To: Design
Re: Kick-off, water-cooled servo motor, shaft height 80

Builders of machine tools and production machines are asking us for a compact feed-axis motor that keeps its heat out of the machine. We need a water-cooled permanent-magnet synchronous servo motor with a holding brake and an absolute encoder, sold from our catalogue. Plan for 2,000 a year. It is an upper-middle product: service life and accuracy come before the lowest cost, but waste will lose us orders.

Performance:
- 35 N m continuous at 4,500 rpm, 85 N m peak, and up to 8,000 rpm at reduced torque
- inverter: 600 V DC link, 30 A continuous, 75 A peak
- brake: holds at least 40 N m without current, releases on 24 V
- position known within one turn at power-up, to 20 bits or finer
- 1,500 N radial load at the middle of the shaft end, with 15,000 h bearing life at a mean 2,000 rpm
- rotor balanced to G 2.5 at top speed

Interfaces:
- flange with the spigot and hole circle of IEC 60072 FF165: 130 j6, four 11 mm holes on a 165 mm circle. The motor hangs on this flange alone.
- plain shaft end 32 k6 x 58, M12 centre thread
- M40 six-pole power plug, whose cable must be able to leave forward, rearward or to either side; M12 eight-pole signal plug
- treated cooling water through G1/4 ports: 4 l/min, up to 6 bar, at most 0.5 bar lost

Limits:
- 350 mm behind the flange face, with the power plug in any position and the cables off
- 95 mm to either side of the shaft axis, lifting gear and cables removed
- 35 kg; it will be fitted with a hoist
- IP65 against coolant and chips; insulation class F

We have machining, winding, assembly and test in house. Our regular suppliers cover iron and light-metal castings, forgings, extrusions, pressings, sheet metal, mouldings, rubber, heat treatment, coating and electronics.

## Design

**What the brief asks of the structure**

35 N m at 4,500 rpm is 16.5 kW (35 x 471 rad/s). Three load cases size the parts:
- 85 N m peak torque, from the magnets to the shaft end and from the stator to the flange
- 1,500 N at the middle of the shaft end
- 8,000 rpm, which tries to throw the magnets off

**1. Torque from a short, hard-worked winding**

The stator is 135 mm outside, 84 mm in the bore and 114 mm long. The rotor has eight poles. Four poles would double the flux in the ring behind the slots, and that ring also has to take grooves.

There are 36 slots. With eight poles they give 72 weak cogging steps a turn; 24 slots would give 24 stronger ones, which a feed axis would show.

Each of the 36 coils has seven turns of two 1.12 mm wires, so 84 turns a phase. At an estimated 2.15 mWb a pole this gives 1.45 N m/A (2.12 x 4 x 84 x 0.945 x 2.15 mWb). Rated torque takes 24 A. Peak takes 59 A, and I allow 65 A for saturation. At rated torque the copper carries 12 A/mm² (24 / 1.97), which only works with water close by.

Coil sides of different phases share slots, so a 0.3 mm separator lies between the layers and the coil heads are taped. Liners, wedges and separators are drawn in plain PET, which is class B; a class F laminate isn't in the model yet.

**2. Magnets that stay on at 8,000 rpm**

Forty-eight NdFeB tiles are glued to flats on a laminated core and wrapped in 0.4 mm of glass tape. A tile pulls with 330 N (12 g x 39 mm x 838²). The tape carries 57 MPa (8 x 330 / 18.5 / 2π / 0.4), which is low for banding tape. A steel sleeve would also hold them, but it conducts and would heat up in the slot ripple. The air gap outside the tape is 0.6 mm.

Alternate rows stand back by 3 mm, and steps on the moulded end plates fill those places. The plates' bores take balancing putty.

**3. Water in straight tubes, all in series**

A round jacket between two shells needs a machined channel and two large seals. An extruded housing comes with eight straight ways for 8 x 0.5 mm stainless tubes, 2.2 mm from the stator bore, which only need drilling to size.

In series, 4 l/min runs at 1.7 m/s through the 7 mm bore, at a Reynolds number of about 12,000. In parallel it would be about 1,500: laminar, with poor heat transfer. An estimated 1.2 kW of loss warms the water by 4 K.

Cross drillings in four ribs of the front shield join the tubes on each side. Three slanted drillings in the rear shield cross the corners. The fourth corner has the two ports. Seven taper plugs close the drillings.

**4. The brake beside the locating bearing**

The brake works across a 0.3 mm gap. If the rotor runs 60 K warmer than the cooled shell, the 211 mm between the bearings grows by 0.15 mm (211 x 12e-6 x 60). A brake at the rear would lose or gain half its gap. So it sits in front, screwed to the flange, with its hub keyed to the shaft and a shim to set the gap. It holds 48 N m.

The encoder goes at the rear, where a thin three-armed spring plate stops its body from turning and gives way along the shaft.

**5. Shaft and bearings**

The 1,500 N puts 1,840 N on the front bearing (1500 x 258.5 / 210.9) and 340 N on the rear one. A 6207 rated at 25.5 kN lasts about 22,000 h at 2,000 rpm; at the worst fits I estimate 17,600 h. The rear 6205 floats against a 100 N wave spring. Both have C3 clearance, because the inner rings run warmer than the shields.

The shaft is C45. Its weakest loaded section, the 33 mm circlip groove, sees 17 MPa in bending (1500 x 39 / 3528) and 12 MPa in torsion at peak. Even tripled for the notch, that is far below C45's fatigue strength of about 250 MPa. The seal lip runs on a pressed-on hardened sleeve, so the shaft itself needs no hardening.

**6. Which castings are iron**

The shields are grey iron. Aluminium would save about 5 kg, but the mass limit doesn't need it. Iron holds the taper plugs and the tie screws' 6.5 mm of thread well, and it expands nearly as the rear bearing does, so that bearing stays free to slide.

The flange is aluminium, because its mating face must stay unpainted and would rust in iron. Its bearing seat loosens when warm, so a steel retainer clamps the outer ring, which stands 0.1 mm proud.

The stator is shrunk into the housing with 0.09 mm of interference. A housing and stator 60 K warmer lose nearly all of that (135 x 11e-6 x 60). Two dog-point screws therefore key the stator: 50 MPa in shear at 85 N m (1,260 N over two 4 mm dogs). Their pressure on the lamination edges has yet to be worked out.

**7. Leads and plugs**

The power connector swivels through 270°, from forward to the far side. The leads pass a silicone grommet, with slack above it for the turn. The brake leads run in a groove behind a stator tooth.

Under the cover, the 24 V link plug has seven poles and the 5 V encoder header six. The 15 mm plug can't enter the 14 mm header, so 24 V never reaches the encoder's supply.

**Making, at 2,000 a year**
- Housing: extruded, sawn, faced and bored, its tube ways drilled to size
- Flange: gravity die cast; cover: die cast; both turned where they seat
- Shields: sand cast, turned and drilled
- Shaft: turned, keyways milled, seats ground; seal sleeve turned, hardened and ground
- Laminations: progressive dies
- End plates: injection moulded, gated clear of the bandage
- Retainer and encoder coupling: laser cut
- Slot insulation and grommet: steel-rule dies
- Tubes: sawn and chamfered
- Coils: laid by hand, then impregnated
- Interface board: FR4, etched and populated
- Bought: bearings, seals, brake, encoder, magnets, connectors, plugs, screws and lifting eyes

**Assembly and service**
1. Expand the tubes in the housing, warm it, drop in the wound stator and fit the dog screws.
2. Plug the shields, lay in their O-rings, fix the earth lead and wave spring in the rear one, and clamp the housing between them with eight M6 tie screws.
3. Build the rotor with rear bearing, brake, retainer and front bearing. Balance it, then screw on the flange.
4. Guide the rotor in from the front, since the magnets pull hard across 0.6 mm, and draw the brake leads through their sleeve. Screw down the flange, test the water circuit and press in the seal.
5. Fit encoder, board and cover, then grommet, connector and eyes.

The encoder and board come out from behind without disturbing the rotor. The seal comes out from the front. The brake needs its leads freed at the power connector, the encoder taken off and the rotor withdrawn.

**Check against the brief**
- 35 N m at 4,500 rpm: 24 A by calculation; to be tested. I estimate 423 V under load, and a 600 V link gives 424 V, so there is no voltage reserve: the total current with field weakening must be calculated and kept within 30 A.
- 85 N m peak: 65 A estimated, against 75 A; to be tested.
- 8,000 rpm: to be tested. The free-running voltage would peak at about 990 V, so the drive needs a link-voltage limiter, which customers have yet to confirm. Still to be calculated: the torque left, and the heat of a seal lip at 17 m/s without oil.
- Brake: 48 N m by catalogue against 40, released by 24 V; its maker must confirm the torque when hot.
- Encoder: met, 24 bits within one turn against 20.
- Bearing life: 17,600 h estimated at worst, against 15,000; to be tested.
- Balance G 2.5: to be tested on every rotor.
- Flange, shaft end, plugs and ports: met as drawn, 130 mm spigot, 11 mm holes on 165 mm, 32 k6 x 58 with M12, M40 six-pole, M12 eight-pole, G1/4.
- Hanging on the flange: met, about 180 N on each upper M10 screw (29 x 9.81 x 150 / 117 / 2), against over 20 kN of clamping.
- Cable direction: met, all four.
- Water: about 0.3 bar lost by estimate, against 0.5; pressure and loss to be tested. The drillings are bare iron and depend on treated water.
- Length: met, 302 mm over the signal socket and 309.5 mm with the power plug turned rearward, against 350.
- Half width: met, 84.5 mm at the rating-plate pad, against 95.
- Mass: met, about 29 kg by calculation against 35, with two M8 lifting eyes.
- Heat kept out of the machine: not shown; the flange's temperature must be estimated, then measured.
- IP65 and class F: to be tested, class F only after the slot insulation is changed and the winding temperature worked out.
- Cost: not costed; to be priced before release. Hand winding is the largest risk.

design.py (build123d, millimetres) builds the pieces and their assembly, and ends with product, the parts list, where each made piece names the folder of its shop programs. Its other words: bodies: what moves as one, the first standing still; joins: how the copies of a body hold; joints: a tree, each at 0 in the pose drawn; holds_by: the pair that keeps a setting, or hand, or load; flexible: thin and springy; stops: copies that meet at the end of a range; cables: drawn only; order: each copy with the way it comes from, and how far; show: about six seconds of the product at work; stands: false if it is held, hung or bolted down; mounted: what a wall, door or bench holds; in_place: wound, tied or threaded where it sits; carries: the load of its use; yearly: how many are made in a year; spec: the ratings, loads, sizes and flows of such a product; drives: what moves each axis. Part 1 of 2:

FILE: design.py
"""Water-cooled synchronous servo motor: shaft height 80, 35 N m at 4500 rpm, with holding brake and absolute encoder.

Pieces on the motor's axis are built along their z, with y up. The castings, the housing and the shaft take
their z from the flange face, so that a station is the same number in every piece.
"""
import math
from functools import cache

from build123d import *


# Stations behind the flange face
FLANGE_END = 22
HOUSING_START = 92
HOUSING_END = 217
SHIELD_END = 262
COVER_END = 298

# The cross-shaped section
CROWN = 77.5  # axis to the middle of a side
SAG = 2.5  # a side falls by this toward its edges
ARM = 49  # half the width of a side
CHANNEL_R = 7
EDGE_R = 1.5
RECESS_HALF = 28
RECESS_FLOOR = 75.8
SAND_DRAFT = 1.2
DIE_DRAFT = 1.5
LEAD_IN = 0.5
SIDES = (0, 90, 180, 270)
DIAGONALS = (45, 135, 225, 315)

# Spigots and their O-rings
SPIGOT_L = 5
SPIGOT_PLAY = 0.04
CORD = 1.5
GROOVE_W = 2
GROOVE_DEPTH = 1.15
STATOR_SPIGOT_BORE = 130

# Flange, IEC 60072 FF165
PILOT_D = 130
PILOT_L = 3.5
PILOT_BORE = 119
MOUNT_PCD = 165
MOUNT_HOLE = 11
MOUNT_CHAMFER = 1
CORNER = 69
BULGE_FROM = 40  # the side curves in to the corner from here
EAR = 11
SCALLOP_R = 11.5  # room for the mounting screws' heads
SCALLOP_END = 35
TROUGH = 8
PLATFORM_D, PLATFORM = 100, 3.5
NOSE_D, NOSE = 70, 0.5
FLANGE_SCREW_AT = (70.5, 28)
FLANGE_SCREW_SEAT = 10.5
FLANGE_SCREW_CBORE = 9
RETAINER_PCD = 84
RETAINER_SCREW_SEAT = 8.5
SEALING_RING = (5.1, 9, 1)  # under the retainer's screws, whose holes lead inside
RETAINER_SCREW_CBORE = 10.5
M3_CLEAR, M4_CLEAR, M5_CLEAR, M6_CLEAR = 3.4, 4.5, 5.5, 6.6
BRAKE_THREAD, FLANGE_THREAD, COVER_THREAD, POST_THREAD, EARTH_THREAD, CONNECTOR_THREAD = 12.5, 10, 9.5, 7, 8.5, 8  # depths

# Seal and bearings: bore, outside, width
SEAL = (40, 62, 7)
HUB_END = FLANGE_END + SPIGOT_L
FRONT_BEARING = (35, 72, 17)  # 6207; both bearings have C3 clearance, for a warm rotor in cooled shields
BEARING_NIP = 0.1  # it stands proud of the hub, so that the retainer clamps it
RETAINER_AT = HUB_END + BEARING_NIP
FRONT_BEARING_AT = RETAINER_AT - FRONT_BEARING[2]
FRONT_SHOULDER_D = 59
RETAINER = (64, 96, 6)
TRACK_L, TRACK_FIT = 8, 0.04  # the lip runs on a hard sleeve
REAR_BEARING = (25, 52, 15)  # 6205
REAR_BEARING_AT = 222
BALL_D = 8
WAVE_SPRING = (43.5, 51.6, 2.4)  # as fitted; it stands 3.9 free
WAVE_SPRING_T, WAVE_SPRING_BITE = 0.6, 0.2
SPRING_AT = REAR_BEARING_AT + REAR_BEARING[2]
SPRING_SEAT = SPRING_AT + WAVE_SPRING[2]

# Circlips to DIN 471: groove diameter, groove width, thickness, lug, back, gap
BEARING_CLIP = (33, 1.6, 1.5, 5.6, 3.9, 5)
CORE_CLIP = (45.5, 1.85, 1.75, 6.9, 5, 6)

# Front shield
BRAKE_ROOM_D = 124
WINDING_ROOM = (79, 85)  # the bore widens between these stations
RIB_AT = 66
RIB_AXIS = 71.5
RIB_R = 11
RIB_BLEND = 4
PLATE_PAD_FROM, PLATE_PAD_TO = 44, 85
PLATE_PAD_HALF = 17.5
PLATE_PAD_TOP = 84.5
FRONT_EYE_AT = (37.5, 39.5)  # station, height
FRONT_EYE_SEAT = 75
EYE_SPOT_D = 21
EYE_HOLE_DEPTH = 14
EYE_WASHER = (8.4, 20.5, 1.6)  # a shim that sets the way the ring faces
EYE_TURNS = (78, 72)
AXIS_Z = RIB_AXIS + RIB_R  # the motor lies on its lower rib and two rear bosses

# Water: eight tubes in series, which lose 0.03 MPa at 4 l/min
TUBE_AT = (69, 26)
TUBE_D, TUBE_WALL, TUBE_LEAD_IN = 8, 0.5, 0.3
TUBE_PROUD = 5
TUBE_SOCKET_D, TUBE_SOCKET_DEPTH = 8.2, 6
TUBE_GLAND_D, TUBE_GLAND_DEPTH = 10.4, 2
PASSAGE_D = TUBE_D - 2 * TUBE_WALL
FRONT_PLUG_D, LINK_PLUG_D, PLUG_PITCH, PLUG_L = 10, 8, 1, 8  # DIN 906 M10 x 1 and M8 x 1
PLUG_THREAD = 15
PLUG_SPOT_D = 12
CROSSING_PAST = 2  # a drilling runs on past the axis of the one that it meets
FRONT_PLUG_SEAT = 48
LINK_AT = 252
LINK_PLUG_SEAT = 9  # from the passage's axis
PORT_D, PORT_PITCH, PORT_DEPTH = 13.157, 1.337, 12  # G1/4, ISO 228
PORTS = ((-TUBE_AT[0], -TUBE_AT[1]), (-TUBE_AT[1], -TUBE_AT[0]))

# Tie screws
TIE_AT = (67.5, 41.5)
TIE_SEAT = 255.5
TIE_CBORE = 10.5
TIE_L = 170
TIE_THREAD = 10
TIE_WAY = 7  # as extruded

# Rear shield
CHANNEL_FILL = 9.5
BOSS_R = 13
PAD_TOP, PAD_HALF, PAD_FLANK = 79, 29, 5
REAR_EYE_AT, REAR_EYE_SEAT = 228.5, 87.5
EYE_BOSS_R, EYE_BOSS_PROUD = 12, 2
LEAD_HOLE_D = 24
LEAD_HOLE_FLOOR = 54
GROMMET_L, GROMMET_FIT = 6, 0.8
POWER_LEAD_D, POWER_WAYS = 3.2, ((-4, -4.5), (-2, 5), (4, 3), (2, -5))  # where U, V, W and earth pass the grommet
BRAKE_LEAD_D, BRAKE_WAY = 1.3, (-8, 0)  # the sleeve with the brake's two leads takes a fifth hole
HEAD_ROOM_D, HEAD_ROOM_END = 123, 243
HEAD_ROOM_BORED = 222
REAR_HUB_D = 68
EARTH_AT, EARTH_SEAT = (-42, 24), 242
LUG_T, LOCK_WASHER = 1.7, (5.1, 9.2, 1.2)
SENSOR_HOLE_AT, SENSOR_HOLE_D = (43, 0), 4
ENCODER_ROOM_D, ENCODER_FLOOR = 74, 247
COUPLING_RELIEF_D, COUPLING_RELIEF = 54, 1.5
REAR_OPENING_D = 43

# Encoder cover
COVER_SPIGOT_D = 98
COVER_WALL = 2.5
COVER_STEP = 284
COVER_TOP_D = 78
COVER_PCD = 116
COVER_EAR_R, COVER_EAR_T = 6, 4
SOCKET_HOLE = 16.2  # for an M12 panel socket

# Stator
STATOR_D, STATOR_BORE = 135, 84
SHRINK_FIT = 0.09
LAMINATION = 0.5
LAMINATIONS = 228
STACK = LAMINATIONS * LAMINATION
STACK_START = (HOUSING_START + HOUSING_END - STACK) / 2
STACK_END = STACK_START + STACK
SLOTS = 36
SLOT_PITCH = 360 / SLOTS
SLOT_MOUTH = 2.2
SLOT_TOP = 43.2
SLOT_CENTRE = 54.6  # of its round bottom
TOOTH = 3.8
SLOT_R = SLOT_CENTRE * math.sin(math.radians(SLOT_PITCH / 2)) - TOOTH / 2
LEAD_GROOVE_W, LEAD_GROOVE_FLOOR = 4.2, 62.5
LEAD_SLEEVE = (4, 2.1, 0.3)  # width, height and wall of the sleeve that carries the brake's leads past the winding
IN_GROOVE, OVER_HEAD = LEAD_GROOVE_FLOOR + LEAD_SLEEVE[1] / 2, 60.3
LEAD_SLEEVE_WAY = ((74, OVER_HEAD), (80, OVER_HEAD), (STACK_START - 5, IN_GROOVE), (STACK_END + 1.5, IN_GROOVE), (HEAD_ROOM_BORED - 1, OVER_HEAD), (225, OVER_HEAD))  # station, height
LEAD_SLEEVE_RISE = 66  # the height from which it stands upright
DOGS_AT = (125, 185)  # set screws from below key the stator, since a hot housing loosens its grip
DOG_D, DOG_L, DOG_SCREW_L = 4, 3.2, 12
LINER_T, LINER_PROUD, LINER_PLAY = 0.3, 2, 0.02
WEDGE_W, WEDGE_T = 3.6, 0.5
SEPARATOR_AT, SEPARATOR_W, SEPARATOR_T = 50.2, 4.3, LINER_T  # between the two layers of a slot
COIL_SPAN = 4  # slots
COIL_LAYERS = ((SLOT_TOP + WEDGE_T, SEPARATOR_AT), (SEPARATOR_AT + SEPARATOR_T, 55.6))
COIL_STRAIGHT, COIL_SLANT, COIL_NOSE, COIL_FLARE = 3, 12, 4, 2
HEAD_END = STACK_END + COIL_STRAIGHT + COIL_SLANT + COIL_NOSE

# Rotor
POLES = 8
CORE_D, CORE_FLAT, CORE_BORE = 81, 37, 48
CORE_HOLE_D, CORE_HOLE_PCD = 4, 62
MAGNET_D, MAGNET_W = 82, 26
TILES = 6
ROW_OFFSET = 3
TILE_L = (STACK - ROW_OFFSET) / TILES
END_PLATE_T, END_PLATE_BORE = 3, 62
BANDAGE_T = 0.4
KEY_W, KEY_DEPTH = 8, 3

# Shaft; its end is 32 k6 x 58 to DIN 748, with a DIN 332 M12 centre, whose mouth is one plain cone
SHAFT_END_D, SHAFT_END_L, SHAFT_CHAMFER = 32, 58, 1.5
CENTRE_D, CENTRE_DEPTH, CENTRE_MOUTH = 12, 28, 14.5
BRAKE_SEAT_D = 45
COLLAR_D, COLLAR_START = 54, 68.5
CORE_SEAT_END = 218
REAR_SHOULDER_D = 32
NECK_D = 16
STUB_D, STUB_END = 12, 259
STUB_THREAD, STUB_MOUTH = 11, 5.5
BEARING_FIT, HUB_FIT, CORE_FIT, STUB_PLAY = 0.012, 0.04, 0.04, 0.02

# Brake
BRAKE_D, BRAKE_RIM_D, BRAKE_RIM_T = 100, 121, 10
BRAKE_PCD = 111
BRAKE_FACE = 57
BRAKE_GAP = 0.3
BRAKE_SHIM = (45.1, 55, 0.5)  # chosen at assembly to set the gap
BRAKE_HUB_END, BRAKE_HUB_L = COLLAR_START - BRAKE_SHIM[2], 24
BRAKE_KEY_H, BRAKE_KEY_L, BRAKE_KEY_DEPTH = 7, 20, 4  # DIN 6885 A 8 x 7 x 20
BRAKE_KEY_AT = BRAKE_HUB_END - BRAKE_HUB_L / 2
BRAKE_COIL = (68, 86, 16)
BRAKE_LEADS_AT = 46

# Encoder and interface board
ENCODER_D, ENCODER_L, ENCODER_HUB_D = 48, 20, 18
ENCODER_PCD = 32
COUPLING_T = 0.5
COUPLING_RING = (22, 40)
COUPLING_ARM = (44, 51)
COUPLING_SWEEP = 60
ENCODER_AT = ENCODER_FLOOR + COUPLING_T
POST_PCD = 64
COUPLING_POSTS, BOARD_POSTS = (30, 150, 270), (90, 210, 330)
STANDOFF_L = 25
BOARD_D, BOARD_BORE, BOARD_T, BOARD_HOLE = 72, 20, 1.6, 3.2
BOARD_AT = ENCODER_FLOOR + STANDOFF_L
# The link's plug carries 24 V; a spare seventh pole makes it too wide for the encoder's 5 V header
HEADERS = {"link": ((1, -22), 7), "encoder": ((0, 20), 6), "sensor": ((24, 0), 2)}  # middle, poles
HEADER_PITCH, HEADER_H = 2, 8

# Power connector, M40 x 1.5
CONNECTOR_AT = 238.5
BASE_W, BASE_T, BASE_H, BASE_SCREWS = 40, 5.5, 15.5, 32
BASE_BORE = 30
COLUMN_D, COLUMN_FOOT = 38, 16.3
NECK_R, CAP_SEAM = 14, 7
BARREL_D, BARREL_Z, BARREL_START, BARREL_END = 43, 42.5, 24, 45
SLEEVE_D, SLEEVE_BORE, MOUTH = 40, 36, 71
INSERT_BACK, INSERT_FACE = 30, 48
PIN_TAIL, PIN_TIP = 27, 66
POWER_PINS, POWER_PIN_D = ((-6.5, 0), (0, 6.5), (6.5, 0), (0, -6.5)), 3.6  # U, V, W, earth
BRAKE_PINS, BRAKE_PIN_D = ((-7.5, 8), (7.5, 8)), 2
CAP_SCREWS = ((-17.5, -28, BARREL_Z + 9), (17.5, -28, BARREL_Z + 9), (0, 13.5, BARREL_Z + 19.5))
SWIVEL = (-90, 180)

ON_BASE = (Align.CENTER, Align.CENTER, Align.MIN)
FROM_TOP = (Align.CENTER, Align.CENTER, Align.MAX)
FLIP = Rot(180, 0, 0)


def polar(radius, angle):
    return radius * math.cos(math.radians(angle)), radius * math.sin(math.radians(angle))


def turned(point, angle):
    c, s = polar(1, angle)
    return point[0] * c - point[1] * s, point[0] * s + point[1] * c


def on_circle(diameter, angles):
    return [polar(diameter / 2, a) for a in angles]


def eightfold(point):
    """A pair of places on each of the four sides."""
    return [turned((point[0], way * point[1]), a) for a in SIDES for way in (1, -1)]


def slope(degrees):
    return math.tan(math.radians(degrees))


def lathed(points):
    """The solid that an outline of (radius, z) gives about z."""
    with BuildPart() as body:
        with BuildSketch(Plane.XZ):
            with BuildLine():
                Polyline(*points, close=True)
            make_face()
        revolve(axis=Axis.Z)
    return body.part


def ring(bore, outside, start, end):
    return lathed([(bore / 2, start), (outside / 2, start), (outside / 2, end), (bore / 2, end)])


def drill(places, diameter, depth, point=False):
    """Holes that run from each place against its z; with point they end in a drill's cone."""
    r = diameter / 2
    tool = lathed([(0, 0), (r, 0), (r, -depth), (0, -depth - point * r / slope(59))])
    return [place * tool for place in places]


def facing(points, station, way):
    """Places on a face at that station which looks to the rear (1) or to the front (-1)."""
    return [Pos(x, y, station) * (FLIP if way < 0 else Rot()) for x, y in points]


def spigot_outline(diameter, root, way):
    """A spigot's outside from its root to its tip, with the O-ring groove and the lead-in."""
    r = (diameter - SPIGOT_PLAY) / 2
    floor, a = diameter / 2 - GROOVE_DEPTH, (SPIGOT_L - GROOVE_W) / 2
    return [(x, root + way * z) for x, z in [(r, 0), (r, a), (floor, a), (floor, a + GROOVE_W), (r, a + GROOVE_W), (r, SPIGOT_L - LEAD_IN), (r - LEAD_IN, SPIGOT_L)]]


def section(grow=0.0, filled=False):
    """The body's cross: crowned sides, a channel in each corner and a recess left and right."""
    crown, arm = CROWN + grow, ARM + grow
    with BuildSketch() as cross:
        with BuildLine():
            for a in SIDES:
                ThreePointArc(*[turned(p, a) for p in ((crown - SAG, -arm), (crown, 0), (crown - SAG, arm))])
                corner = [(arm + CHANNEL_FILL, arm), (arm, arm + CHANNEL_FILL)] if filled else [(arm, arm)]
                Polyline(*[turned(p, a) for p in ((crown - SAG, arm), *corner, (arm, crown - SAG))])
        make_face()
        fillet([v for v in cross.vertices() if max(abs(v.X), abs(v.Y)) < arm + CHANNEL_FILL + 1], 3 if filled else CHANNEL_R - grow)
        fillet([v for v in cross.vertices() if max(abs(v.X), abs(v.Y)) > crown - SAG - 1], EDGE_R + 0.5 + grow)
        for way in (1, -1):
            floor, half = RECESS_FLOOR + grow, RECESS_HALF - grow
            Polygon(*[(way * x, way * y) for x, y in ((floor, 1 - half), (floor + 3, -half - 2), (floor + 3, half + 2), (floor, half - 1))], align=None, mode=Mode.SUBTRACT)
    return cross.sketch


MOUNT_HOLES = on_circle(MOUNT_PCD, DIAGONALS)
RETAINER_SCREWS = on_circle(RETAINER_PCD, SIDES)
BRAKE_SCREWS = on_circle(BRAKE_PCD, DIAGONALS)
COVER_SCREWS = on_circle(COVER_PCD, DIAGONALS)
FLANGE_SCREWS, TUBES, TIES = eightfold(FLANGE_SCREW_AT), eightfold(TUBE_AT), eightfold(TIE_AT)
FRONT_PLUGS = [Rot(0, 0, a) * Location(Plane((-RIB_AXIS, FRONT_PLUG_SEAT, RIB_AT), z_dir=(0, 1, 0))) for a in SIDES]
LINK_PLUGS = [Location(Plane((sx * TUBE_AT[0], sy * TUBE_AT[1], LINK_AT), z_dir=(sx, -sy, 0)).offset(LINK_PLUG_SEAT)) for sx, sy in ((-1, 1), (1, 1), (1, -1))]
FRONT_CROSSING_L = FRONT_PLUG_SEAT + TUBE_AT[1] + CROSSING_PAST
LINK_L = LINK_PLUG_SEAT + math.sqrt(2) * (TUBE_AT[0] - TUBE_AT[1]) - CROSSING_PAST  # its cone ends on the far passage's axis
FRONT_EYE = Location(Plane((-FRONT_EYE_SEAT, FRONT_EYE_AT[1], FRONT_EYE_AT[0]), x_dir=(0, 0, 1), z_dir=(-1, 0, 0)))
REAR_EYE = Location(Plane((*polar(REAR_EYE_SEAT, 45), REAR_EYE_AT), x_dir=(0, 0, 1), z_dir=(1, 1, 0)))
CONNECTOR = Location(Plane((0, PAD_TOP, CONNECTOR_AT), x_dir=(0, 0, 1), z_dir=(0, 1, 0)))
DOGS = [Location(Plane((0, -CROWN, station), z_dir=(0, -1, 0))) for station in DOGS_AT]
CORE_HOLES = on_circle(CORE_HOLE_PCD, SIDES)
CONNECTOR_SCREWS = on_circle(BASE_SCREWS * math.sqrt(2), DIAGONALS)


# Made pieces

@cache
def flange_body(front=0.0, rear=0.0):
    """The flange's outside, with stock on its two faces. The die parts at the front."""
    fall = slope(DIE_DRAFT)
    bulge = CROWN - SAG * (BULGE_FROM / ARM) ** 2
    with BuildPart() as body:
        with BuildSketch() as pillow:
            with BuildLine():
                for a in SIDES:
                    side = ThreePointArc(*[turned(p, a) for p in ((bulge, -BULGE_FROM), (CROWN, 0), (bulge, BULGE_FROM))])
                    TangentArc(side @ 1, turned((CORNER, CORNER), a), tangent=side % 1)
                    TangentArc(side @ 0, turned((CORNER, -CORNER), a), tangent=-(side % 0))
            make_face()
        extrude(amount=FLANGE_END + rear, taper=DIE_DRAFT)
        if front:
            extrude(pillow.sketch, amount=-front, taper=DIE_DRAFT)
        # corner channels behind the ears, scalloped for the mounting screws, and the side recesses
        with BuildSketch(Plane.XY.offset(EAR)):
            with PolarLocations(0, 4):
                with Locations((ARM, ARM)):
                    Rectangle(40, 40, align=Align.MIN)
            with Locations(*MOUNT_HOLES):
                Circle(SCALLOP_R)
            with Locations((RECESS_FLOOR - EAR * fall + 5, 0), (-RECESS_FLOOR + EAR * fall - 5, 0)):
                Rectangle(10, 2 * RECESS_HALF)
        extrude(amount=FLANGE_END - EAR + rear + 1, taper=-DIE_DRAFT, mode=Mode.SUBTRACT)
    return body.part


# The cast recess round the shaft, from the pilot's tip inward
FLANGE_RECESS = [(PILOT_BORE / 2, -PILOT_L), (PILOT_BORE / 2 - 0.7, TROUGH - 1.5), (PILOT_BORE / 2 - 2.2, TROUGH), (PLATFORM_D / 2 + 2, TROUGH), (PLATFORM_D / 2 + 0.5, TROUGH - 1.5),
                 (PLATFORM_D / 2, PLATFORM + 1), (PLATFORM_D / 2 - 1, PLATFORM), (NOSE_D / 2 + 1, PLATFORM), (NOSE_D / 2, PLATFORM - 1), (NOSE_D / 2 - 0.3, NOSE)]


@cache
def make_flange():
    seal, bearing, shoulder = SEAL[1] / 2, FRONT_BEARING[1] / 2, FRONT_SHOULDER_D / 2
    with BuildPart() as flange:
        add(flange_body())
        add(lathed([(0, 0), (PILOT_D / 2, 0), (PILOT_D / 2, LEAD_IN - PILOT_L), (PILOT_D / 2 - LEAD_IN, -PILOT_L), (0, -PILOT_L)]))
        add(lathed([(0, FLANGE_END), *spigot_outline(BRAKE_ROOM_D, FLANGE_END, 1), (0, HUB_END)]))
        # recess, seal seat, shoulder and bearing seat
        add(lathed([(0, -PILOT_L), *FLANGE_RECESS, (seal + LEAD_IN, NOSE), (seal, NOSE + LEAD_IN), (seal, NOSE + SEAL[2]), (shoulder, NOSE + SEAL[2]), (shoulder, FRONT_BEARING_AT),
                    (bearing, FRONT_BEARING_AT), (bearing, HUB_END - LEAD_IN), (bearing + LEAD_IN, HUB_END), (0, HUB_END)]), mode=Mode.SUBTRACT)
        with Locations(*facing(MOUNT_HOLES, 0, -1)):
            CounterSinkHole(MOUNT_HOLE / 2, MOUNT_HOLE / 2 + MOUNT_CHAMFER, EAR + 1, 90)
        with Locations(*facing(FLANGE_SCREWS, 0, -1)):
            CounterBoreHole(M5_CLEAR / 2, FLANGE_SCREW_CBORE / 2, FLANGE_SCREW_SEAT, FLANGE_END)
        with Locations(*facing(RETAINER_SCREWS, PLATFORM, -1)):
            CounterBoreHole(M5_CLEAR / 2, RETAINER_SCREW_CBORE / 2, RETAINER_SCREW_SEAT - PLATFORM, HUB_END)
        add(drill(facing(BRAKE_SCREWS, HUB_END, 1), 5, BRAKE_THREAD), mode=Mode.SUBTRACT)
    return flange.part


@cache
def front_shield_body(stock=0.0):
    """The front shield's outside, with stock on its faces. The mould parts through the ribs."""
    fall = slope(SAND_DRAFT)
    grow = (HOUSING_START - RIB_AT) * fall
    start = FLANGE_END - stock
    with BuildPart() as body:
        widest = Plane.XY.offset(RIB_AT) * section(grow)
        extrude(widest, amount=HOUSING_START + stock - RIB_AT, taper=SAND_DRAFT)
        extrude(widest, amount=start - RIB_AT, taper=SAND_DRAFT)
        # a rib across each side holds a cross drilling; its skirts blend into the side
        foot = CROWN - SAG - 0.3
        reach = math.sqrt((RIB_R + RIB_BLEND) ** 2 - (foot + RIB_BLEND - RIB_AXIS) ** 2)
        touch = RIB_R / (RIB_R + RIB_BLEND)
        flank = (RIB_AXIS + (foot + RIB_BLEND - RIB_AXIS) * touch, reach * touch)
        with BuildPart(mode=Mode.PRIVATE) as rib:
            with BuildSketch(Plane.XZ):
                with BuildLine():
                    ThreePointArc((flank[0], RIB_AT - flank[1]), (RIB_AXIS + RIB_R, RIB_AT), (flank[0], RIB_AT + flank[1]))
                    RadiusArc((flank[0], RIB_AT + flank[1]), (foot, RIB_AT + reach), RIB_BLEND)
                    RadiusArc((foot, RIB_AT - reach), (flank[0], RIB_AT - flank[1]), RIB_BLEND)
                    Polyline((foot, RIB_AT + reach), (RIB_AXIS - 5, RIB_AT + reach), (RIB_AXIS - 5, RIB_AT - reach), (foot, RIB_AT - reach))
                make_face()
            extrude(amount=ARM + 2, both=True)
            with BuildPart(mode=Mode.INTERSECT):
                with BuildSketch(Plane.XY.offset(RIB_AT)):
                    Rectangle(4 * CROWN, 2 * (ARM + grow + 0.1))
                extrude(amount=2 * RIB_R, both=True, taper=SAND_DRAFT)
            fillet(rib.edges().filter_by(GeomType.ELLIPSE), 1.8)
        with PolarLocations(0, 4):
            add(rib.part)
        # pad for the rating plate
        with BuildSketch(Plane.XY.offset(RIB_AT), mode=Mode.PRIVATE) as pad:
            with Locations((-PLATE_PAD_TOP, 0)):
                RectangleRounded(14, 2 * PLATE_PAD_HALF, 1.5, align=(Align.MIN, Align.CENTER))
        for end in (PLATE_PAD_FROM, PLATE_PAD_TO):
            extrude(pad.sketch, amount=end - RIB_AT, taper=SAND_DRAFT)
        with BuildPart(mode=Mode.PRIVATE) as scallop:
            add(lathed([(0, start), (SCALLOP_R + 0.4, start), (SCALLOP_R, SCALLOP_END), (SCALLOP_R - 3, SCALLOP_END + 3), (0, SCALLOP_END + 3)]))
        with Locations(*MOUNT_HOLES):
            add(scallop.part, mode=Mode.SUBTRACT)
    return body.part


def tube_sockets(station, way, reach):
    """For each water tube: the O-ring's gland, the socket, and the passage behind it."""
    places = facing(TUBES, station, way)
    return drill(places, TUBE_GLAND_D, TUBE_GLAND_DEPTH) + drill(places, TUBE_SOCKET_D, TUBE_SOCKET_DEPTH) + drill(places, PASSAGE_D, reach, point=True)


def plugged_crossings(places, plug, length):
    """A spot face, the plug's thread and the cross drilling behind it."""
    return drill([p * Pos(0, 0, 10) for p in places], PLUG_SPOT_D, 10) + drill(places, plug, PLUG_THREAD) + drill(places, plug - PLUG_PITCH, length, point=True)


def eye_seat(place):
    return drill([place * Pos(0, 0, 5)], EYE_SPOT_D, 5) + drill([place], 8, EYE_HOLE_DEPTH)


FRONT_PASSAGE_L = HOUSING_START - RIB_AT + CROSSING_PAST
REAR_PASSAGE_L = LINK_AT - HOUSING_END + PASSAGE_D / 2


@cache
def make_front_shield():
    room, inner = BRAKE_ROOM_D / 2, STATOR_SPIGOT_BORE / 2
    tip = HOUSING_START + SPIGOT_L
    with BuildPart() as shield:
        add(front_shield_body())
        add(lathed([(0, HOUSING_START), *spigot_outline(STATOR_D, HOUSING_START, 1), (0, tip)]))
        add(lathed([(0, FLANGE_END), (room + LEAD_IN, FLANGE_END), (room, FLANGE_END + 2 * LEAD_IN), (room, WINDING_ROOM[0]), (inner, WINDING_ROOM[1]), (inner, tip), (0, tip)]), mode=Mode.SUBTRACT)
        holes = drill(facing(FLANGE_SCREWS, FLANGE_END, -1), 5, FLANGE_THREAD) + drill(facing(TIES, HOUSING_START, 1), 6, TIE_THREAD) + eye_seat(FRONT_EYE)
        add(holes + tube_sockets(HOUSING_START, 1, FRONT_PASSAGE_L) + plugged_crossings(FRONT_PLUGS, FRONT_PLUG_D, FRONT_CROSSING_L), mode=Mode.SUBTRACT)
    return shield.part


@cache
def make_housing():
    with BuildPart() as housing:
        with BuildSketch(Plane.XY.offset(HOUSING_START)):
            add(section())
            with Locations(*TUBES):
                Circle(TUBE_D / 2, mode=Mode.SUBTRACT)
            with Locations(*TIES):
                Circle(TIE_WAY / 2, mode=Mode.SUBTRACT)
            Circle(STATOR_D / 2, mode=Mode.SUBTRACT)
        extrude(amount=HOUSING_END - HOUSING_START)
        chamfer([e for e in housing.edges().filter_by(GeomType.CIRCLE) if abs(e.radius - STATOR_D / 2) < 0.01], LEAD_IN)
        add(drill(DOGS, 6, CROWN - LEAD_GROOVE_FLOOR), mode=Mode.SUBTRACT)
    return housing.part


@cache
def rear_shield_body(stock=0.0):
    """The rear shield's outside, with stock on its faces and on the connector's pad. The mould parts at the front."""
    start, length = HOUSING_END - stock, SHIELD_END - HOUSING_END + 2 * stock
    grow = 0.3 + stock * slope(SAND_DRAFT)
    with BuildPart() as body:
        extrude(Plane.XY.offset(start) * section(grow, filled=True), amount=length, taper=SAND_DRAFT)
        # bosses round the water passages, left, right and below
        with Locations(*[(x, y, start) for x, y in TUBES if y < ARM]):
            Cone(BOSS_R + grow - 0.3, BOSS_R + grow - 0.3 - length * slope(SAND_DRAFT), length, align=ON_BASE)
        # connector pad
        with BuildSketch(Plane.XY.offset(start)):
            with Locations((0, PAD_TOP - 2 * PAD_FLANK)):
                Trapezoid(2 * (PAD_HALF + 2 * PAD_FLANK + 0.8), 2.5 * PAD_FLANK, 45, align=(Align.CENTER, Align.MIN))
        extrude(amount=length, taper=SAND_DRAFT)
        if not stock:
            split(bisect_by=Plane.XZ.offset(-PAD_TOP), keep=Keep.TOP)
        # boss of the rear eye
        with BuildSketch(Plane(REAR_EYE * Location((0, 0, EYE_BOSS_PROUD), (0, SAND_DRAFT, 0)))):
            with BuildLine():
                Polyline((0, EYE_BOSS_R), (-20, EYE_BOSS_R + 0.5), (-20, -EYE_BOSS_R - 0.5), (0, -EYE_BOSS_R))
                ThreePointArc((0, -EYE_BOSS_R), (EYE_BOSS_R, 0), (0, EYE_BOSS_R))
            make_face()
        extrude(amount=-18, taper=-20)
        split(bisect_by=Plane.XY.offset(start))
    return body.part


def head_room(mouth, stock=0.0):
    """The cast room for the winding head, round the bearing hub and the earth boss, which has stock on its face."""
    outer, hub = HEAD_ROOM_D / 2, REAR_HUB_D / 2
    with BuildPart() as room:
        add(lathed([(0, mouth), (outer + (HEAD_ROOM_END - mouth) * slope(2), mouth), (outer, HEAD_ROOM_END), (hub + 1, HEAD_ROOM_END), (hub, REAR_BEARING_AT - 4), (0, REAR_BEARING_AT - 4)]))
        fillet(room.edges().group_by(Axis.Z)[-1], 3)
        with Locations((*EARTH_AT, EARTH_SEAT - stock)):
            Cone(5.5, 5.8, HEAD_ROOM_END - EARTH_SEAT + stock + 1, align=ON_BASE, mode=Mode.SUBTRACT)
    return room.part


@cache
def make_rear_shield():
    inner, bearing, room = STATOR_SPIGOT_BORE / 2, REAR_BEARING[1] / 2, ENCODER_ROOM_D / 2
    tip, end, relief = HOUSING_END - SPIGOT_L, SHIELD_END + SPIGOT_L, ENCODER_FLOOR - COUPLING_RELIEF
    with BuildPart() as shield:
        add(rear_shield_body())
        add(lathed([(0, HOUSING_END), *spigot_outline(STATOR_D, HOUSING_END, -1), (0, tip)]))
        add(lathed([(0, SHIELD_END), *spigot_outline(COVER_SPIGOT_D, SHIELD_END, 1), (0, end)]))
        add(head_room(tip), mode=Mode.SUBTRACT)
        # spigot bore, bearing seat, spring seat and the encoder's room
        add(lathed([(0, tip), (inner, tip), (inner, HEAD_ROOM_BORED), (bearing + LEAD_IN, HEAD_ROOM_BORED), (bearing, REAR_BEARING_AT + LEAD_IN), (bearing, SPRING_SEAT), (REAR_OPENING_D / 2, SPRING_SEAT),
                    (REAR_OPENING_D / 2, relief), (COUPLING_RELIEF_D / 2, relief), (COUPLING_RELIEF_D / 2, ENCODER_FLOOR), (room, ENCODER_FLOOR), (room, end), (0, end)]), mode=Mode.SUBTRACT)
        holes = tube_sockets(HOUSING_END, -1, REAR_PASSAGE_L) + plugged_crossings(LINK_PLUGS, LINK_PLUG_D, LINK_L) + drill(facing(PORTS, SHIELD_END, 1), PORT_D, PORT_DEPTH)
        holes += drill(facing(TIES, SHIELD_END, 1), M6_CLEAR, SHIELD_END - HOUSING_END) + drill(facing(TIES, SHIELD_END, 1), TIE_CBORE, SHIELD_END - TIE_SEAT)
        holes += drill(facing(COVER_SCREWS, SHIELD_END, 1), 4, COVER_THREAD) + drill(facing(on_circle(POST_PCD, COUPLING_POSTS + BOARD_POSTS), ENCODER_FLOOR, 1), 3, POST_THREAD)
        holes += drill(facing([SENSOR_HOLE_AT], end, 1), SENSOR_HOLE_D, end - HEAD_ROOM_END + 1) + drill(facing([EARTH_AT], EARTH_SEAT, -1), 5, EARTH_THREAD)
        holes += drill([CONNECTOR], LEAD_HOLE_D, PAD_TOP - LEAD_HOLE_FLOOR) + drill([CONNECTOR * Pos(x, y) for x, y in CONNECTOR_SCREWS], 4, CONNECTOR_THREAD) + eye_seat(REAR_EYE)
        add(holes, mode=Mode.SUBTRACT)
    return shield.part


@cache
def cover_casting(stock=0.0):
    """The encoder cover as cast, with stock on its rim."""
    rim, top, w = COVER_SPIGOT_D / 2 + COVER_WALL + 0.3, COVER_TOP_D / 2, COVER_WALL
    mouth, inside = SHIELD_END - stock, COVER_SPIGOT_D / 2 - 0.4
    with BuildPart() as cover:
        add(lathed([(0, mouth), (rim + stock * slope(DIE_DRAFT), mouth), (rim - (COVER_STEP - SHIELD_END) * slope(DIE_DRAFT), COVER_STEP), (top + 0.5, COVER_STEP), (top, COVER_END), (0, COVER_END)]))
        fillet([e for e in cover.edges().filter_by(GeomType.CIRCLE) if e.arc_center.Z > mouth + 1], 3)
        with BuildSketch(Plane.XY.offset(mouth)):
            with PolarLocations(COVER_PCD / 2 - COVER_EAR_R, 4, 45):
                SlotCenterToCenter(2 * COVER_EAR_R, 2 * COVER_EAR_R + 2 * stock * slope(3))
        extrude(amount=COVER_EAR_T + stock, taper=3)
        with BuildPart(mode=Mode.SUBTRACT) as room:
            add(lathed([(0, mouth), (inside + stock * slope(2), mouth), (inside - (COVER_STEP - w - SHIELD_END) * slope(2), COVER_STEP - w), (top - w + 0.5, COVER_STEP - w), (top - w - 0.2, COVER_END - w), (0, COVER_END - w)]))
            fillet([e for e in room.edges().filter_by(GeomType.CIRCLE) if e.arc_center.Z > mouth + 1], 1.5)
    return cover.part


@cache
def make_encoder_cover():
    seat = COVER_SPIGOT_D / 2
    with BuildPart() as cover:
        add(cover_casting())
        add(lathed([(0, SHIELD_END), (seat + LEAD_IN, SHIELD_END), (seat, SHIELD_END + 2 * LEAD_IN), (seat, SHIELD_END + SPIGOT_L + 1), (0, SHIELD_END + SPIGOT_L + 1)]), mode=Mode.SUBTRACT)
        add(drill(facing(COVER_SCREWS, SHIELD_END, -1), M4_CLEAR, COVER_EAR_T + 1) + drill(facing([(0, 0)], COVER_END, 1), SOCKET_HOLE, COVER_WALL + 1), mode=Mode.SUBTRACT)
    return cover.part


# Steps of the shaft: diameter, from, to, lead-in at the free end
SHAFT_FRONT = [(SHAFT_END_D + 0.01, -SHAFT_END_L, 0, SHAFT_CHAMFER), (FRONT_BEARING[0] + BEARING_FIT, 0, RETAINER_AT, LEAD_IN), (BRAKE_SEAT_D + HUB_FIT, RETAINER_AT, COLLAR_START, LEAD_IN), (COLLAR_D, COLLAR_START, STACK_START, LEAD_IN)]
SHAFT_REAR = [(CORE_BORE + CORE_FIT, STACK_START, CORE_SEAT_END, 1), (REAR_SHOULDER_D, CORE_SEAT_END, REAR_BEARING_AT, LEAD_IN), (REAR_BEARING[0] + BEARING_FIT, REAR_BEARING_AT, SPRING_AT + 1, 1),
              (NECK_D, SPRING_AT + 1, ENCODER_FLOOR, LEAD_IN), (STUB_D - STUB_PLAY, ENCODER_FLOOR, STUB_END, LEAD_IN)]

SHAFT_GROOVES = [(BEARING_CLIP[0], FRONT_BEARING_AT - BEARING_CLIP[1], FRONT_BEARING_AT), (CORE_CLIP[0], STACK_END, STACK_END + CORE_CLIP[1])]


@cache
def make_shaft():
    outline = [p for d, a, b, c in SHAFT_FRONT for p in ((d / 2 - c, a), (d / 2, a + c), (d / 2, b))]
    outline += [p for d, a, b, c in SHAFT_REAR for p in ((d / 2, a), (d / 2, b - c), (d / 2 - c, b))]
    with BuildPart() as shaft:
        add(lathed([(0, -SHAFT_END_L), *outline, (0, STUB_END)]))
        add([ring(floor, COLLAR_D, start, end) for floor, start, end in SHAFT_GROOVES], mode=Mode.SUBTRACT)
        with Locations(*facing([(0, 0)], -SHAFT_END_L, -1)):
            CounterSinkHole(CENTRE_D / 2, CENTRE_MOUTH / 2, CENTRE_DEPTH, 60)
        with Locations((0, 0, STUB_END)):
            CounterSinkHole(2, STUB_MOUTH / 2, STUB_THREAD, 60)
        # keyway for the laminations' tabs; it runs out into the collar
        with BuildSketch(Plane.YZ.offset(CORE_BORE / 2 - KEY_DEPTH)):
            with Locations((0, (STACK_START + CORE_SEAT_END) / 2)):
                SlotCenterToCenter(CORE_SEAT_END - STACK_START, KEY_W, rotation=90)
        extrude(amount=10, mode=Mode.SUBTRACT)
        with BuildSketch(Plane.YZ.offset(BRAKE_SEAT_D / 2 - BRAKE_KEY_DEPTH)):
            with Locations((0, BRAKE_KEY_AT)):
                SlotOverall(BRAKE_KEY_L, KEY_W, rotation=90)
        extrude(amount=10, mode=Mode.SUBTRACT)
    return shaft.part


def make_seal_track():
    """The hard sleeve under the seal's lip, with a lead-in for the lip in front and for the shaft behind."""
    bore, outside = (FRONT_BEARING[0] - TRACK_FIT) / 2, SEAL[0] / 2
    return lathed([(bore, 0), (outside - LEAD_IN, 0), (outside, 2 * LEAD_IN), (outside, TRACK_L), (bore + LEAD_IN, TRACK_L), (bore, TRACK_L - LEAD_IN)])


def slot_side(radius, inset=0.0):
    """Half the width of a stator slot, which lies along x between parallel teeth."""
    half = math.radians(SLOT_PITCH / 2)
    return radius * math.tan(half) - (TOOTH / 2 + inset) / math.cos(half)


def slot_outline(top, inset=0.0):
    """A slot from that radius to its round bottom."""
    x, y = polar(SLOT_R - inset, 90 + SLOT_PITCH / 2)
    with BuildSketch() as slot:
        with BuildLine():
            Polyline((SLOT_CENTRE + x, y), (top, slot_side(top, inset)), (top, -slot_side(top, inset)), (SLOT_CENTRE + x, -y))
            ThreePointArc((SLOT_CENTRE + x, -y), (SLOT_CENTRE + SLOT_R - inset, 0), (SLOT_CENTRE + x, y))
        make_face()
    return slot.sketch


SLOT_ANGLES = [SLOT_PITCH * (k + 0.5) for k in range(SLOTS)]


@cache
def make_stator_lamination():
    slot = slot_outline(SLOT_TOP)
    with BuildPart() as lamination:
        with BuildSketch():
            Circle((STATOR_D + SHRINK_FIT) / 2)
            Circle(STATOR_BORE / 2, mode=Mode.SUBTRACT)
            with PolarLocations(0, SLOTS, SLOT_ANGLES[0]):
                add(slot, mode=Mode.SUBTRACT)
            with PolarLocations(STATOR_BORE / 2, SLOTS, SLOT_ANGLES[0]):
                Rectangle(4, SLOT_MOUTH, mode=Mode.SUBTRACT)
            # grooves behind four teeth line up the stack; the upper one takes the brake's leads, the lower one the set screws' dogs
            with PolarLocations(LEAD_GROOVE_FLOOR + 5, 4):
                RectangleRounded(10, LEAD_GROOVE_W, 1, mode=Mode.SUBTRACT)
        extrude(amount=LAMINATION)
    return lamination.part


LINER_TOP = SLOT_TOP + WEDGE_T + 0.1
LINER_L = STACK + 2 * LINER_PROUD


@cache
def make_slot_liner():
    outer, inner = slot_outline(LINER_TOP, LINER_PLAY), slot_outline(LINER_TOP - 1, LINER_PLAY + LINER_T)
    with BuildPart() as liner:
        with BuildSketch():
            add(outer)
            add(inner, mode=Mode.SUBTRACT)
        extrude(amount=LINER_L)
    return liner.part


def make_slot_wedge():
    with BuildPart() as wedge:
        Box(WEDGE_T, WEDGE_W, LINER_L, align=(Align.MIN, Align.CENTER, Align.MIN))
    return wedge.part


def make_slot_separator():
    """It keeps the two coil sides of a slot apart, which may belong to different phases."""
    with BuildPart() as separator:
        Box(SEPARATOR_T, SEPARATOR_W, LINER_L, align=(Align.MIN, Align.CENTER, Align.MIN))
    return separator.part


@cache
def make_rotor_lamination():
    with BuildPart() as lamination:
        with BuildSketch():
            Circle(CORE_D / 2)
            with PolarLocations(CORE_FLAT + 5, POLES):
                Rectangle(10, MAGNET_W + 0.2, mode=Mode.SUBTRACT)
            with Locations(*CORE_HOLES):
                Circle(CORE_HOLE_D / 2, mode=Mode.SUBTRACT)
            Circle(CORE_BORE / 2, mode=Mode.SUBTRACT)
            with Locations((CORE_BORE / 2, 0)):
                RectangleRounded(2 * KEY_DEPTH - 0.6, KEY_W - 0.1, 0.5)
        extrude(amount=LAMINATION)
    return lamination.part


def loaf(width, flat=CORE_FLAT):
    """A magnet's section."""
    with BuildSketch() as tile:
        Circle(MAGNET_D / 2)
        with Locations((flat, 0)):
            Rectangle(10, width, align=(Align.MIN, Align.CENTER), mode=Mode.INTERSECT)
    return tile.sketch


@cache
def make_end_plate():
    """Its four steps fill the ends of the rows that stand back."""
    step = loaf(MAGNET_W - 0.2, CORE_FLAT + 0.05)
    with BuildPart() as plate:
        with BuildSketch():
            Circle(MAGNET_D / 2)
            Circle(END_PLATE_BORE / 2, mode=Mode.SUBTRACT)
        extrude(amount=-END_PLATE_T)
        with BuildSketch():
            with PolarLocations(0, POLES // 2):
                add(step)
        extrude(amount=ROW_OFFSET)
    return plate.part


@cache
def make_retainer():
    with BuildPart() as retainer:
        with BuildSketch():
            Circle(RETAINER[1] / 2)
            Circle(RETAINER[0] / 2, mode=Mode.SUBTRACT)
            with Locations(*RETAINER_SCREWS):
                Circle(2.5, mode=Mode.SUBTRACT)
        extrude(amount=RETAINER[2])
    return retainer.part


TUBE_L = HOUSING_END - HOUSING_START + 2 * TUBE_PROUD


def make_water_tube():
    with BuildPart() as tube:
        with BuildSketch():
            Circle(TUBE_D / 2)
            Circle(TUBE_D / 2 - TUBE_WALL, mode=Mode.SUBTRACT)
        extrude(amount=TUBE_L)
        chamfer(tube.edges().filter_by(GeomType.CIRCLE).group_by(SortBy.RADIUS)[-1], TUBE_LEAD_IN)
    return tube.part


def make_grommet():
    """It keeps the leads off the iron, and the swivel's twist off the winding."""
    with BuildPart() as grommet:
        with BuildSketch():
            Circle((LEAD_HOLE_D + GROMMET_FIT) / 2)
            with Locations(*POWER_WAYS, BRAKE_WAY):
                Circle(POWER_LEAD_D / 2, mode=Mode.SUBTRACT)
        extrude(amount=-GROMMET_L)
    return grommet.part


ENCODER_SCREWS = on_circle(ENCODER_PCD, BOARD_POSTS)


@cache
def make_encoder_coupling():
    """Three curved arms: stiff against turning, soft along the shaft."""
    middle, width = sum(COUPLING_ARM) / 4, (COUPLING_ARM[1] - COUPLING_ARM[0]) / 2
    with BuildPart() as coupling:
        with BuildSketch():
            Circle(COUPLING_RING[1] / 2)
            for a in COUPLING_POSTS:
                SlotArc(CenterArc((0, 0), middle, a - COUPLING_SWEEP, COUPLING_SWEEP, mode=Mode.PRIVATE), width)
                SlotCenterPoint(polar(middle - 3, a - COUPLING_SWEEP), polar(middle - 1, a - COUPLING_SWEEP), 6)
                SlotCenterPoint(polar(POST_PCD / 2 - 3, a), polar(POST_PCD / 2, a), 8)
            Circle(COUPLING_RING[0] / 2, mode=Mode.SUBTRACT)
            with Locations(*on_circle(POST_PCD, COUPLING_POSTS), *ENCODER_SCREWS):
                Circle(M3_CLEAR / 2, mode=Mode.SUBTRACT)
        extrude(amount=COUPLING_T)
    return coupling.part


def make_board():
    with BuildPart() as board:
        with BuildSketch():
            Circle(BOARD_D / 2)
            Circle(BOARD_BORE / 2, mode=Mode.SUBTRACT)
            with Locations(*on_circle(POST_PCD, BOARD_POSTS)):
                Circle(BOARD_HOLE / 2, mode=Mode.SUBTRACT)
        extrude(amount=BOARD_T)
    return board.part

# Wound and bought pieces

@cache
def make_coil():
    """One of the 36 lap coils, seven turns of 2 x 1.12 wire: one side on top in its slot, the other at the bottom four slots on."""
    # the turns and the tape that parts their heads from the other phases are one solid, and the wires from coil to coil are left out
    half = COIL_SPAN * SLOT_PITCH / 2

    def bundle(inner, outer, angle, z):
        corners = [(inner, -slot_side(inner, LINER_T + 0.04)), (outer, -slot_side(outer, LINER_T + 0.2)), (outer, slot_side(outer, LINER_T + 0.2)), (inner, slot_side(inner, LINER_T + 0.04))]
        flare = 0 if angle else COIL_FLARE
        return Face(Wire.make_polygon([(*turned((x + flare, y), angle), z) for x, y in corners]))

    bend, nose = COIL_STRAIGHT, COIL_STRAIGHT + COIL_SLANT
    with BuildPart() as coil:
        for layer, side in zip(COIL_LAYERS, (-half, half)):
            loft([bundle(*layer, a, z) for a, z in ((0, -nose), (side, -bend), (side, STACK + bend), (0, STACK + nose))], ruled=True)
        for z, way in ((-nose, -1), (STACK + nose, 1)):
            extrude(bundle(COIL_LAYERS[0][0], COIL_LAYERS[1][1], 0, z), amount=COIL_NOSE, dir=(0, 0, way))
        ends = [e for face in (coil.faces().sort_by(Axis.Z)[0], coil.faces().sort_by(Axis.Z)[-1]) for e in face.edges().filter_by(Axis.Y)]
        fillet(ends, COIL_NOSE - 1)
    return coil.part


def make_magnet():
    tile = loaf(MAGNET_W)
    with BuildPart() as magnet:
        extrude(tile, amount=TILE_L)
    return magnet.part


def make_bandage():
    return ring(MAGNET_D, MAGNET_D + 2 * BANDAGE_T, 0, STACK + 2 * END_PLATE_T)


def make_block(length, width, height):
    with BuildPart() as block:
        Box(length, width, height, align=ON_BASE)
        fillet(block.edges().filter_by(Axis.Z), 0.5)
    return block.part


def raceway(size, radius):
    """The track of a bearing's balls."""
    with BuildPart() as track:
        with Locations((0, 0, size[2] / 2)):
            Torus((size[0] + size[1]) / 4, radius)
    return track.part


def make_inner_ring(size, outside):
    bore, width = size[0] / 2, size[2]
    with BuildPart() as inner:
        add(lathed([(bore + 0.3, 0), (outside / 2, 0), (outside / 2, width), (bore + 0.3, width), (bore, width - 0.3), (bore, 0.3)]))
        add(raceway(size, BALL_D / 2 + 0.04), mode=Mode.SUBTRACT)
    return inner.part


def make_outer_ring(size, inside, land):
    """With the two seals, which stand back from the faces."""
    # the row of balls is one ring
    a, b, c, width = inside / 2 + 0.04, land / 2, size[1] / 2, size[2]
    with BuildPart() as outer:
        add(lathed([(a, 0.5), (b, 0.5), (b, 0), (c - 0.3, 0), (c, 0.3), (c, width - 0.3), (c - 0.3, width), (b, width), (b, width - 0.5), (a, width - 0.5)]))
        add(raceway(size, BALL_D / 2))
    return outer.part


def make_shaft_seal():
    r, h, w = SEAL[0] / 2, (SEAL[1] - SEAL[0]) / 2, SEAL[2]
    case = [(0.93, 0), (1, 0.1), (1, 0.9), (0.93, 1), (0.76, 1), (0.72, 0.95), (0.72, 0.28)]
    lip = [(0.3, 0.28), (0.25, 0.42), (0.3, 0.56), (0.4, 0.6), (0.4, 0.74), (0.36, 0.88), (0.3, 0.95), (0.23, 0.95), (0, 0.72), (0.205, 0.28), (0.22, 0)]
    return lathed([(r + a * h, b * w) for a, b in case] + [(r + a * w, b * w) for a, b in lip])


def make_circlip(groove, _width, thickness, lug, back, gap):
    inner, wide = groove / 2, 5
    across = (gap + wide) / 2
    with BuildPart() as clip:
        with BuildSketch():
            with Locations((0, 0.2 * back)):
                Circle(inner + 0.8 * back)
            with Locations((-across, -0.6 * inner), (across, -0.6 * inner)):
                Rectangle(wide, inner + lug, align=(Align.CENTER, Align.MAX))
            Circle(inner + lug, mode=Mode.INTERSECT)
            Circle(inner, mode=Mode.SUBTRACT)
            Rectangle(gap, inner + 2 * lug, align=(Align.CENTER, Align.MAX), mode=Mode.SUBTRACT)
            with Locations((-across, -inner - 2.8), (across, -inner - 2.8)):
                Circle(1.25, mode=Mode.SUBTRACT)
        extrude(amount=thickness)
    return clip.part


def make_wave_spring():
    wave = (WAVE_SPRING[2] + WAVE_SPRING_BITE - WAVE_SPRING_T) / 2
    rims = [Edge.make_spline([(*polar(d / 2, a), wave + polar(wave, 3 * a)[0]) for a in range(0, 360, 10)], periodic=True) for d in WAVE_SPRING[:2]]
    with BuildPart() as spring:
        extrude(Face.make_surface_from_curves(*rims), amount=WAVE_SPRING_T, dir=(0, 0, 1))
    return spring.part


def make_o_ring(bore):
    with BuildPart() as o_ring:
        Torus((bore + CORD) / 2, CORD / 2)
    return o_ring.part


def make_brake_body():
    """Inner and outer pole with the magnet between them; the rim steps over the bearing retainer."""
    step, face = RETAINER[2] + 1, BRAKE_FACE - HUB_END
    with BuildPart() as body:
        add(lathed([(RETAINER[1] / 2 + 0.5, 0), (BRAKE_RIM_D / 2, 0), (BRAKE_RIM_D / 2, BRAKE_RIM_T), (BRAKE_D / 2, BRAKE_RIM_T), (BRAKE_D / 2, face), (29, face), (29, step), (RETAINER[1] / 2 + 0.5, step)]))
        add(ring(*BRAKE_COIL[:2], face - BRAKE_COIL[2] - 1, face), mode=Mode.SUBTRACT)
        add(drill(facing(BRAKE_SCREWS, BRAKE_RIM_T, 1), M5_CLEAR, BRAKE_RIM_T), mode=Mode.SUBTRACT)
    return body.part


def make_brake_coil():
    return ring(*BRAKE_COIL[:2], 0, BRAKE_COIL[2])


def make_brake_hub():
    """Hub, flat spring and armature, drawn released."""
    bore, armature = BRAKE_SEAT_D / 2, BRAKE_FACE + BRAKE_GAP - BRAKE_HUB_END
    with BuildPart() as hub:
        add(lathed([(bore, -BRAKE_HUB_L), (28, -BRAKE_HUB_L), (28, armature + 5), (31, armature + 5), (31, armature), (BRAKE_D / 2, armature), (BRAKE_D / 2, armature + 5), (36, armature + 5), (36, armature + 5.6),
                    (46, armature + 5.6), (46, -1), (45, 0), (bore + LEAD_IN, 0), (bore, -LEAD_IN)]))
        Box(bore + 3.3, KEY_W, BRAKE_HUB_L, align=(Align.MIN, Align.CENTER, Align.MAX), mode=Mode.SUBTRACT)
    return hub.part


def make_encoder_body():
    with BuildPart() as body:
        add(lathed([(ENCODER_HUB_D / 2 + 0.04, 0), (COUPLING_RING[1] / 2, 0), (COUPLING_RING[1] / 2, 1.5), (ENCODER_D / 2, 1.5), (ENCODER_D / 2, ENCODER_L - 1), (ENCODER_D / 2 - 1, ENCODER_L), (ENCODER_HUB_D / 2 + 0.04, ENCODER_L)]))
        add(drill(facing(ENCODER_SCREWS, 0, -1), 3, 6), mode=Mode.SUBTRACT)
    return body.part


def make_encoder_hub():
    bottom = STUB_END - ENCODER_AT
    return lathed([(STUB_D / 2 + LEAD_IN, 0), (ENCODER_HUB_D / 2, 0), (ENCODER_HUB_D / 2, bottom + 3), (M4_CLEAR / 2, bottom + 3), (M4_CLEAR / 2, bottom), (STUB_D / 2, bottom), (STUB_D / 2, LEAD_IN)])


def make_standoff():
    flats, d, stud, undercut = 5.5, 3, 6, 0.75
    with BuildPart() as standoff:
        Cylinder(0.59 * flats, STANDOFF_L, align=ON_BASE)
        chamfer(standoff.edges().filter_by(GeomType.CIRCLE), 0.08 * flats)
        with BuildSketch():
            RegularPolygon(flats / 2, 6, major_radius=False, rotation=30)
        extrude(amount=STANDOFF_L, mode=Mode.INTERSECT)
        with Locations((0, 0, STANDOFF_L)):
            Cylinder(d / 2, stud, align=FROM_TOP, mode=Mode.SUBTRACT)
        Cylinder(d / 2 - 0.325, undercut, align=FROM_TOP)
        with Locations((0, 0, -undercut)):
            Cylinder(d / 2, stud - undercut, align=FROM_TOP)
        chamfer(standoff.edges().group_by(Axis.Z)[0], 0.3)
    return standoff.part


def make_header(poles):
    """A keyed JST PH header with its plug in."""
    with BuildPart() as header:
        Box(HEADER_PITCH * poles + 2, 4.5, HEADER_H - 2, align=ON_BASE)
        Box(HEADER_PITCH * poles + 1, 3.5, HEADER_H, align=ON_BASE)
    return header.part


SOCKET_CONTACTS = [*on_circle(5.5, [116 + 51.4 * k for k in range(7)]), (0, 0)]


def make_socket_shell():
    return lathed([(6, -15), (8, -15), (8, 0), (10, 0), (10, 3.6), (9.6, 4), (6, 4)])


def make_socket_insert():
    with BuildPart() as insert:
        add(lathed([(0, -15), (6, -15), (6, -5), (4.2, -5), (4.2, 3.5), (0, 3.5)]))
        with Locations((0, 4.2, 0)):
            Box(0.9, 0.7, 10, mode=Mode.SUBTRACT)
        add(drill(facing(SOCKET_CONTACTS, 3.5, 1), 1, 9), mode=Mode.SUBTRACT)
        with Locations(*[(x, y, -15) for x, y in SOCKET_CONTACTS]):
            Cylinder(0.6, 4, align=FROM_TOP)  # solder ends
    return insert.part


def make_socket_nut():
    with BuildPart() as nut:
        with BuildSketch():
            RegularPolygon(9.5, 6, major_radius=False)
            Circle(8, mode=Mode.SUBTRACT)
        extrude(amount=-3)
    return nut.part


def make_cap_screw(d, length):
    head, key = {3: (5.5, 2.5), 4: (7, 3), 5: (8.5, 4), 6: (10, 5)}[d]
    with BuildPart() as screw:
        add(lathed([(0, -length), (0.38 * d, -length), (d / 2, 0.12 * d - length), (d / 2, 0), (head / 2, 0), (head / 2, 0.9 * d), (0.45 * head, d), (0, d)]))
        with BuildSketch(Plane.XY.offset(d)):
            RegularPolygon(key / 2, 6, major_radius=False)
        extrude(amount=-0.55 * d, mode=Mode.SUBTRACT)
    return screw.part


def make_button_screw(d, length):
    head, high = 1.9 * d, 0.55 * d
    with BuildPart() as screw:
        with BuildSketch(Plane.XZ):
            with BuildLine():
                Polyline((0.2 * head, high), (0, high), (0, -length), (0.38 * d, -length), (d / 2, 0.12 * d - length), (d / 2, 0), (head / 2, 0), (head / 2, 0.15 * high))
                RadiusArc((0.2 * head, high), (head / 2, 0.15 * high), 0.6 * head)
            make_face()
        revolve(axis=Axis.Z)
        with BuildSketch(Plane.XY.offset(high)):
            RegularPolygon(0.3 * d, 6, major_radius=False)
        extrude(amount=-0.6 * high, mode=Mode.SUBTRACT)
    return screw.part


def make_plug(d):
    r = d / 2
    with BuildPart() as plug:
        add(lathed([(0, 0), (r - 0.6, 0), (r, -0.6), (r, 0.6 - PLUG_L), (r - 0.6, -PLUG_L), (0, -PLUG_L)]))
        with BuildSketch():
            RegularPolygon(d / 4, 6, major_radius=False)
        extrude(amount=-4, mode=Mode.SUBTRACT)
    return plug.part


def make_dog_screw():
    """ISO 4028 M6, standing on its shoulder."""
    top = DOG_SCREW_L - DOG_L
    with BuildPart() as screw:
        add(lathed([(0, -DOG_L), (DOG_D / 2, -DOG_L), (DOG_D / 2, 0), (3, 0), (3, top - LEAD_IN), (3 - LEAD_IN, top), (0, top)]))
        with BuildSketch(Plane.XY.offset(top)):
            RegularPolygon(1.5, 6, major_radius=False)
        extrude(amount=-3.5, mode=Mode.SUBTRACT)
    return screw.part


def make_key():
    with BuildPart() as key:
        with BuildSketch():
            SlotOverall(BRAKE_KEY_L, KEY_W)
        extrude(amount=BRAKE_KEY_H)
        chamfer(key.faces().sort_by(Axis.Z)[0].edges() + key.faces().sort_by(Axis.Z)[-1].edges(), 0.3)
    return key.part


def make_lead_sleeve():
    """It lies flattened along the stator, and its end turns up into the grommet."""
    width, height, wall = LEAD_SLEEVE
    station = CONNECTOR_AT + BRAKE_WAY[0]
    flat = [Pos(0, y, z) for z, y in LEAD_SLEEVE_WAY] + [Location((0, OVER_HEAD + 1.5, station - 1.5), (-45, 0, 0))]
    upright = [Location((0, y, station), (-90, 0, 0)) for y in (LEAD_SLEEVE_RISE, PAD_TOP)]

    def sections(inset):
        return [place * Ellipse(width / 2 - inset, height / 2 - inset) for place in flat] + [place * Circle(POWER_LEAD_D / 2 - inset) for place in upright]

    outside, inside = sections(0), sections(wall)
    with BuildPart() as sleeve:
        loft(outside, ruled=True)
        loft(inside, ruled=True, mode=Mode.SUBTRACT)
    return sleeve.part


def make_eye_bolt():
    """DIN 580 M8."""
    with BuildPart() as bolt:
        add(lathed([(0, -13), (3.2, -13), (4, -12.2), (4, 0), (10, 0), (10, 3), (9, 4.5), (5, 8), (0, 8)]))
        with Locations(Location((0, 0, 18), (90, 0, 0))):
            Torus(14, 4)
    return bolt.part


def make_ring_terminal():
    """4 mm2, M5."""
    palm, tube, bore, neck, barrel = 8.5, 4.8, 3.1, 8.75, 7
    with BuildPart() as terminal:
        with BuildSketch():
            Circle(palm / 2)
            Rectangle(neck + 1, tube - 1, align=(Align.MIN, Align.CENTER))
            Circle(2.65, mode=Mode.SUBTRACT)
        extrude(amount=LUG_T)
        with BuildSketch(Plane.YZ.offset(neck)):
            with Locations((0, tube / 2 + 0.1)):
                Circle(tube / 2)
                Circle(bore / 2, mode=Mode.SUBTRACT)
        extrude(amount=barrel)
    return terminal.part
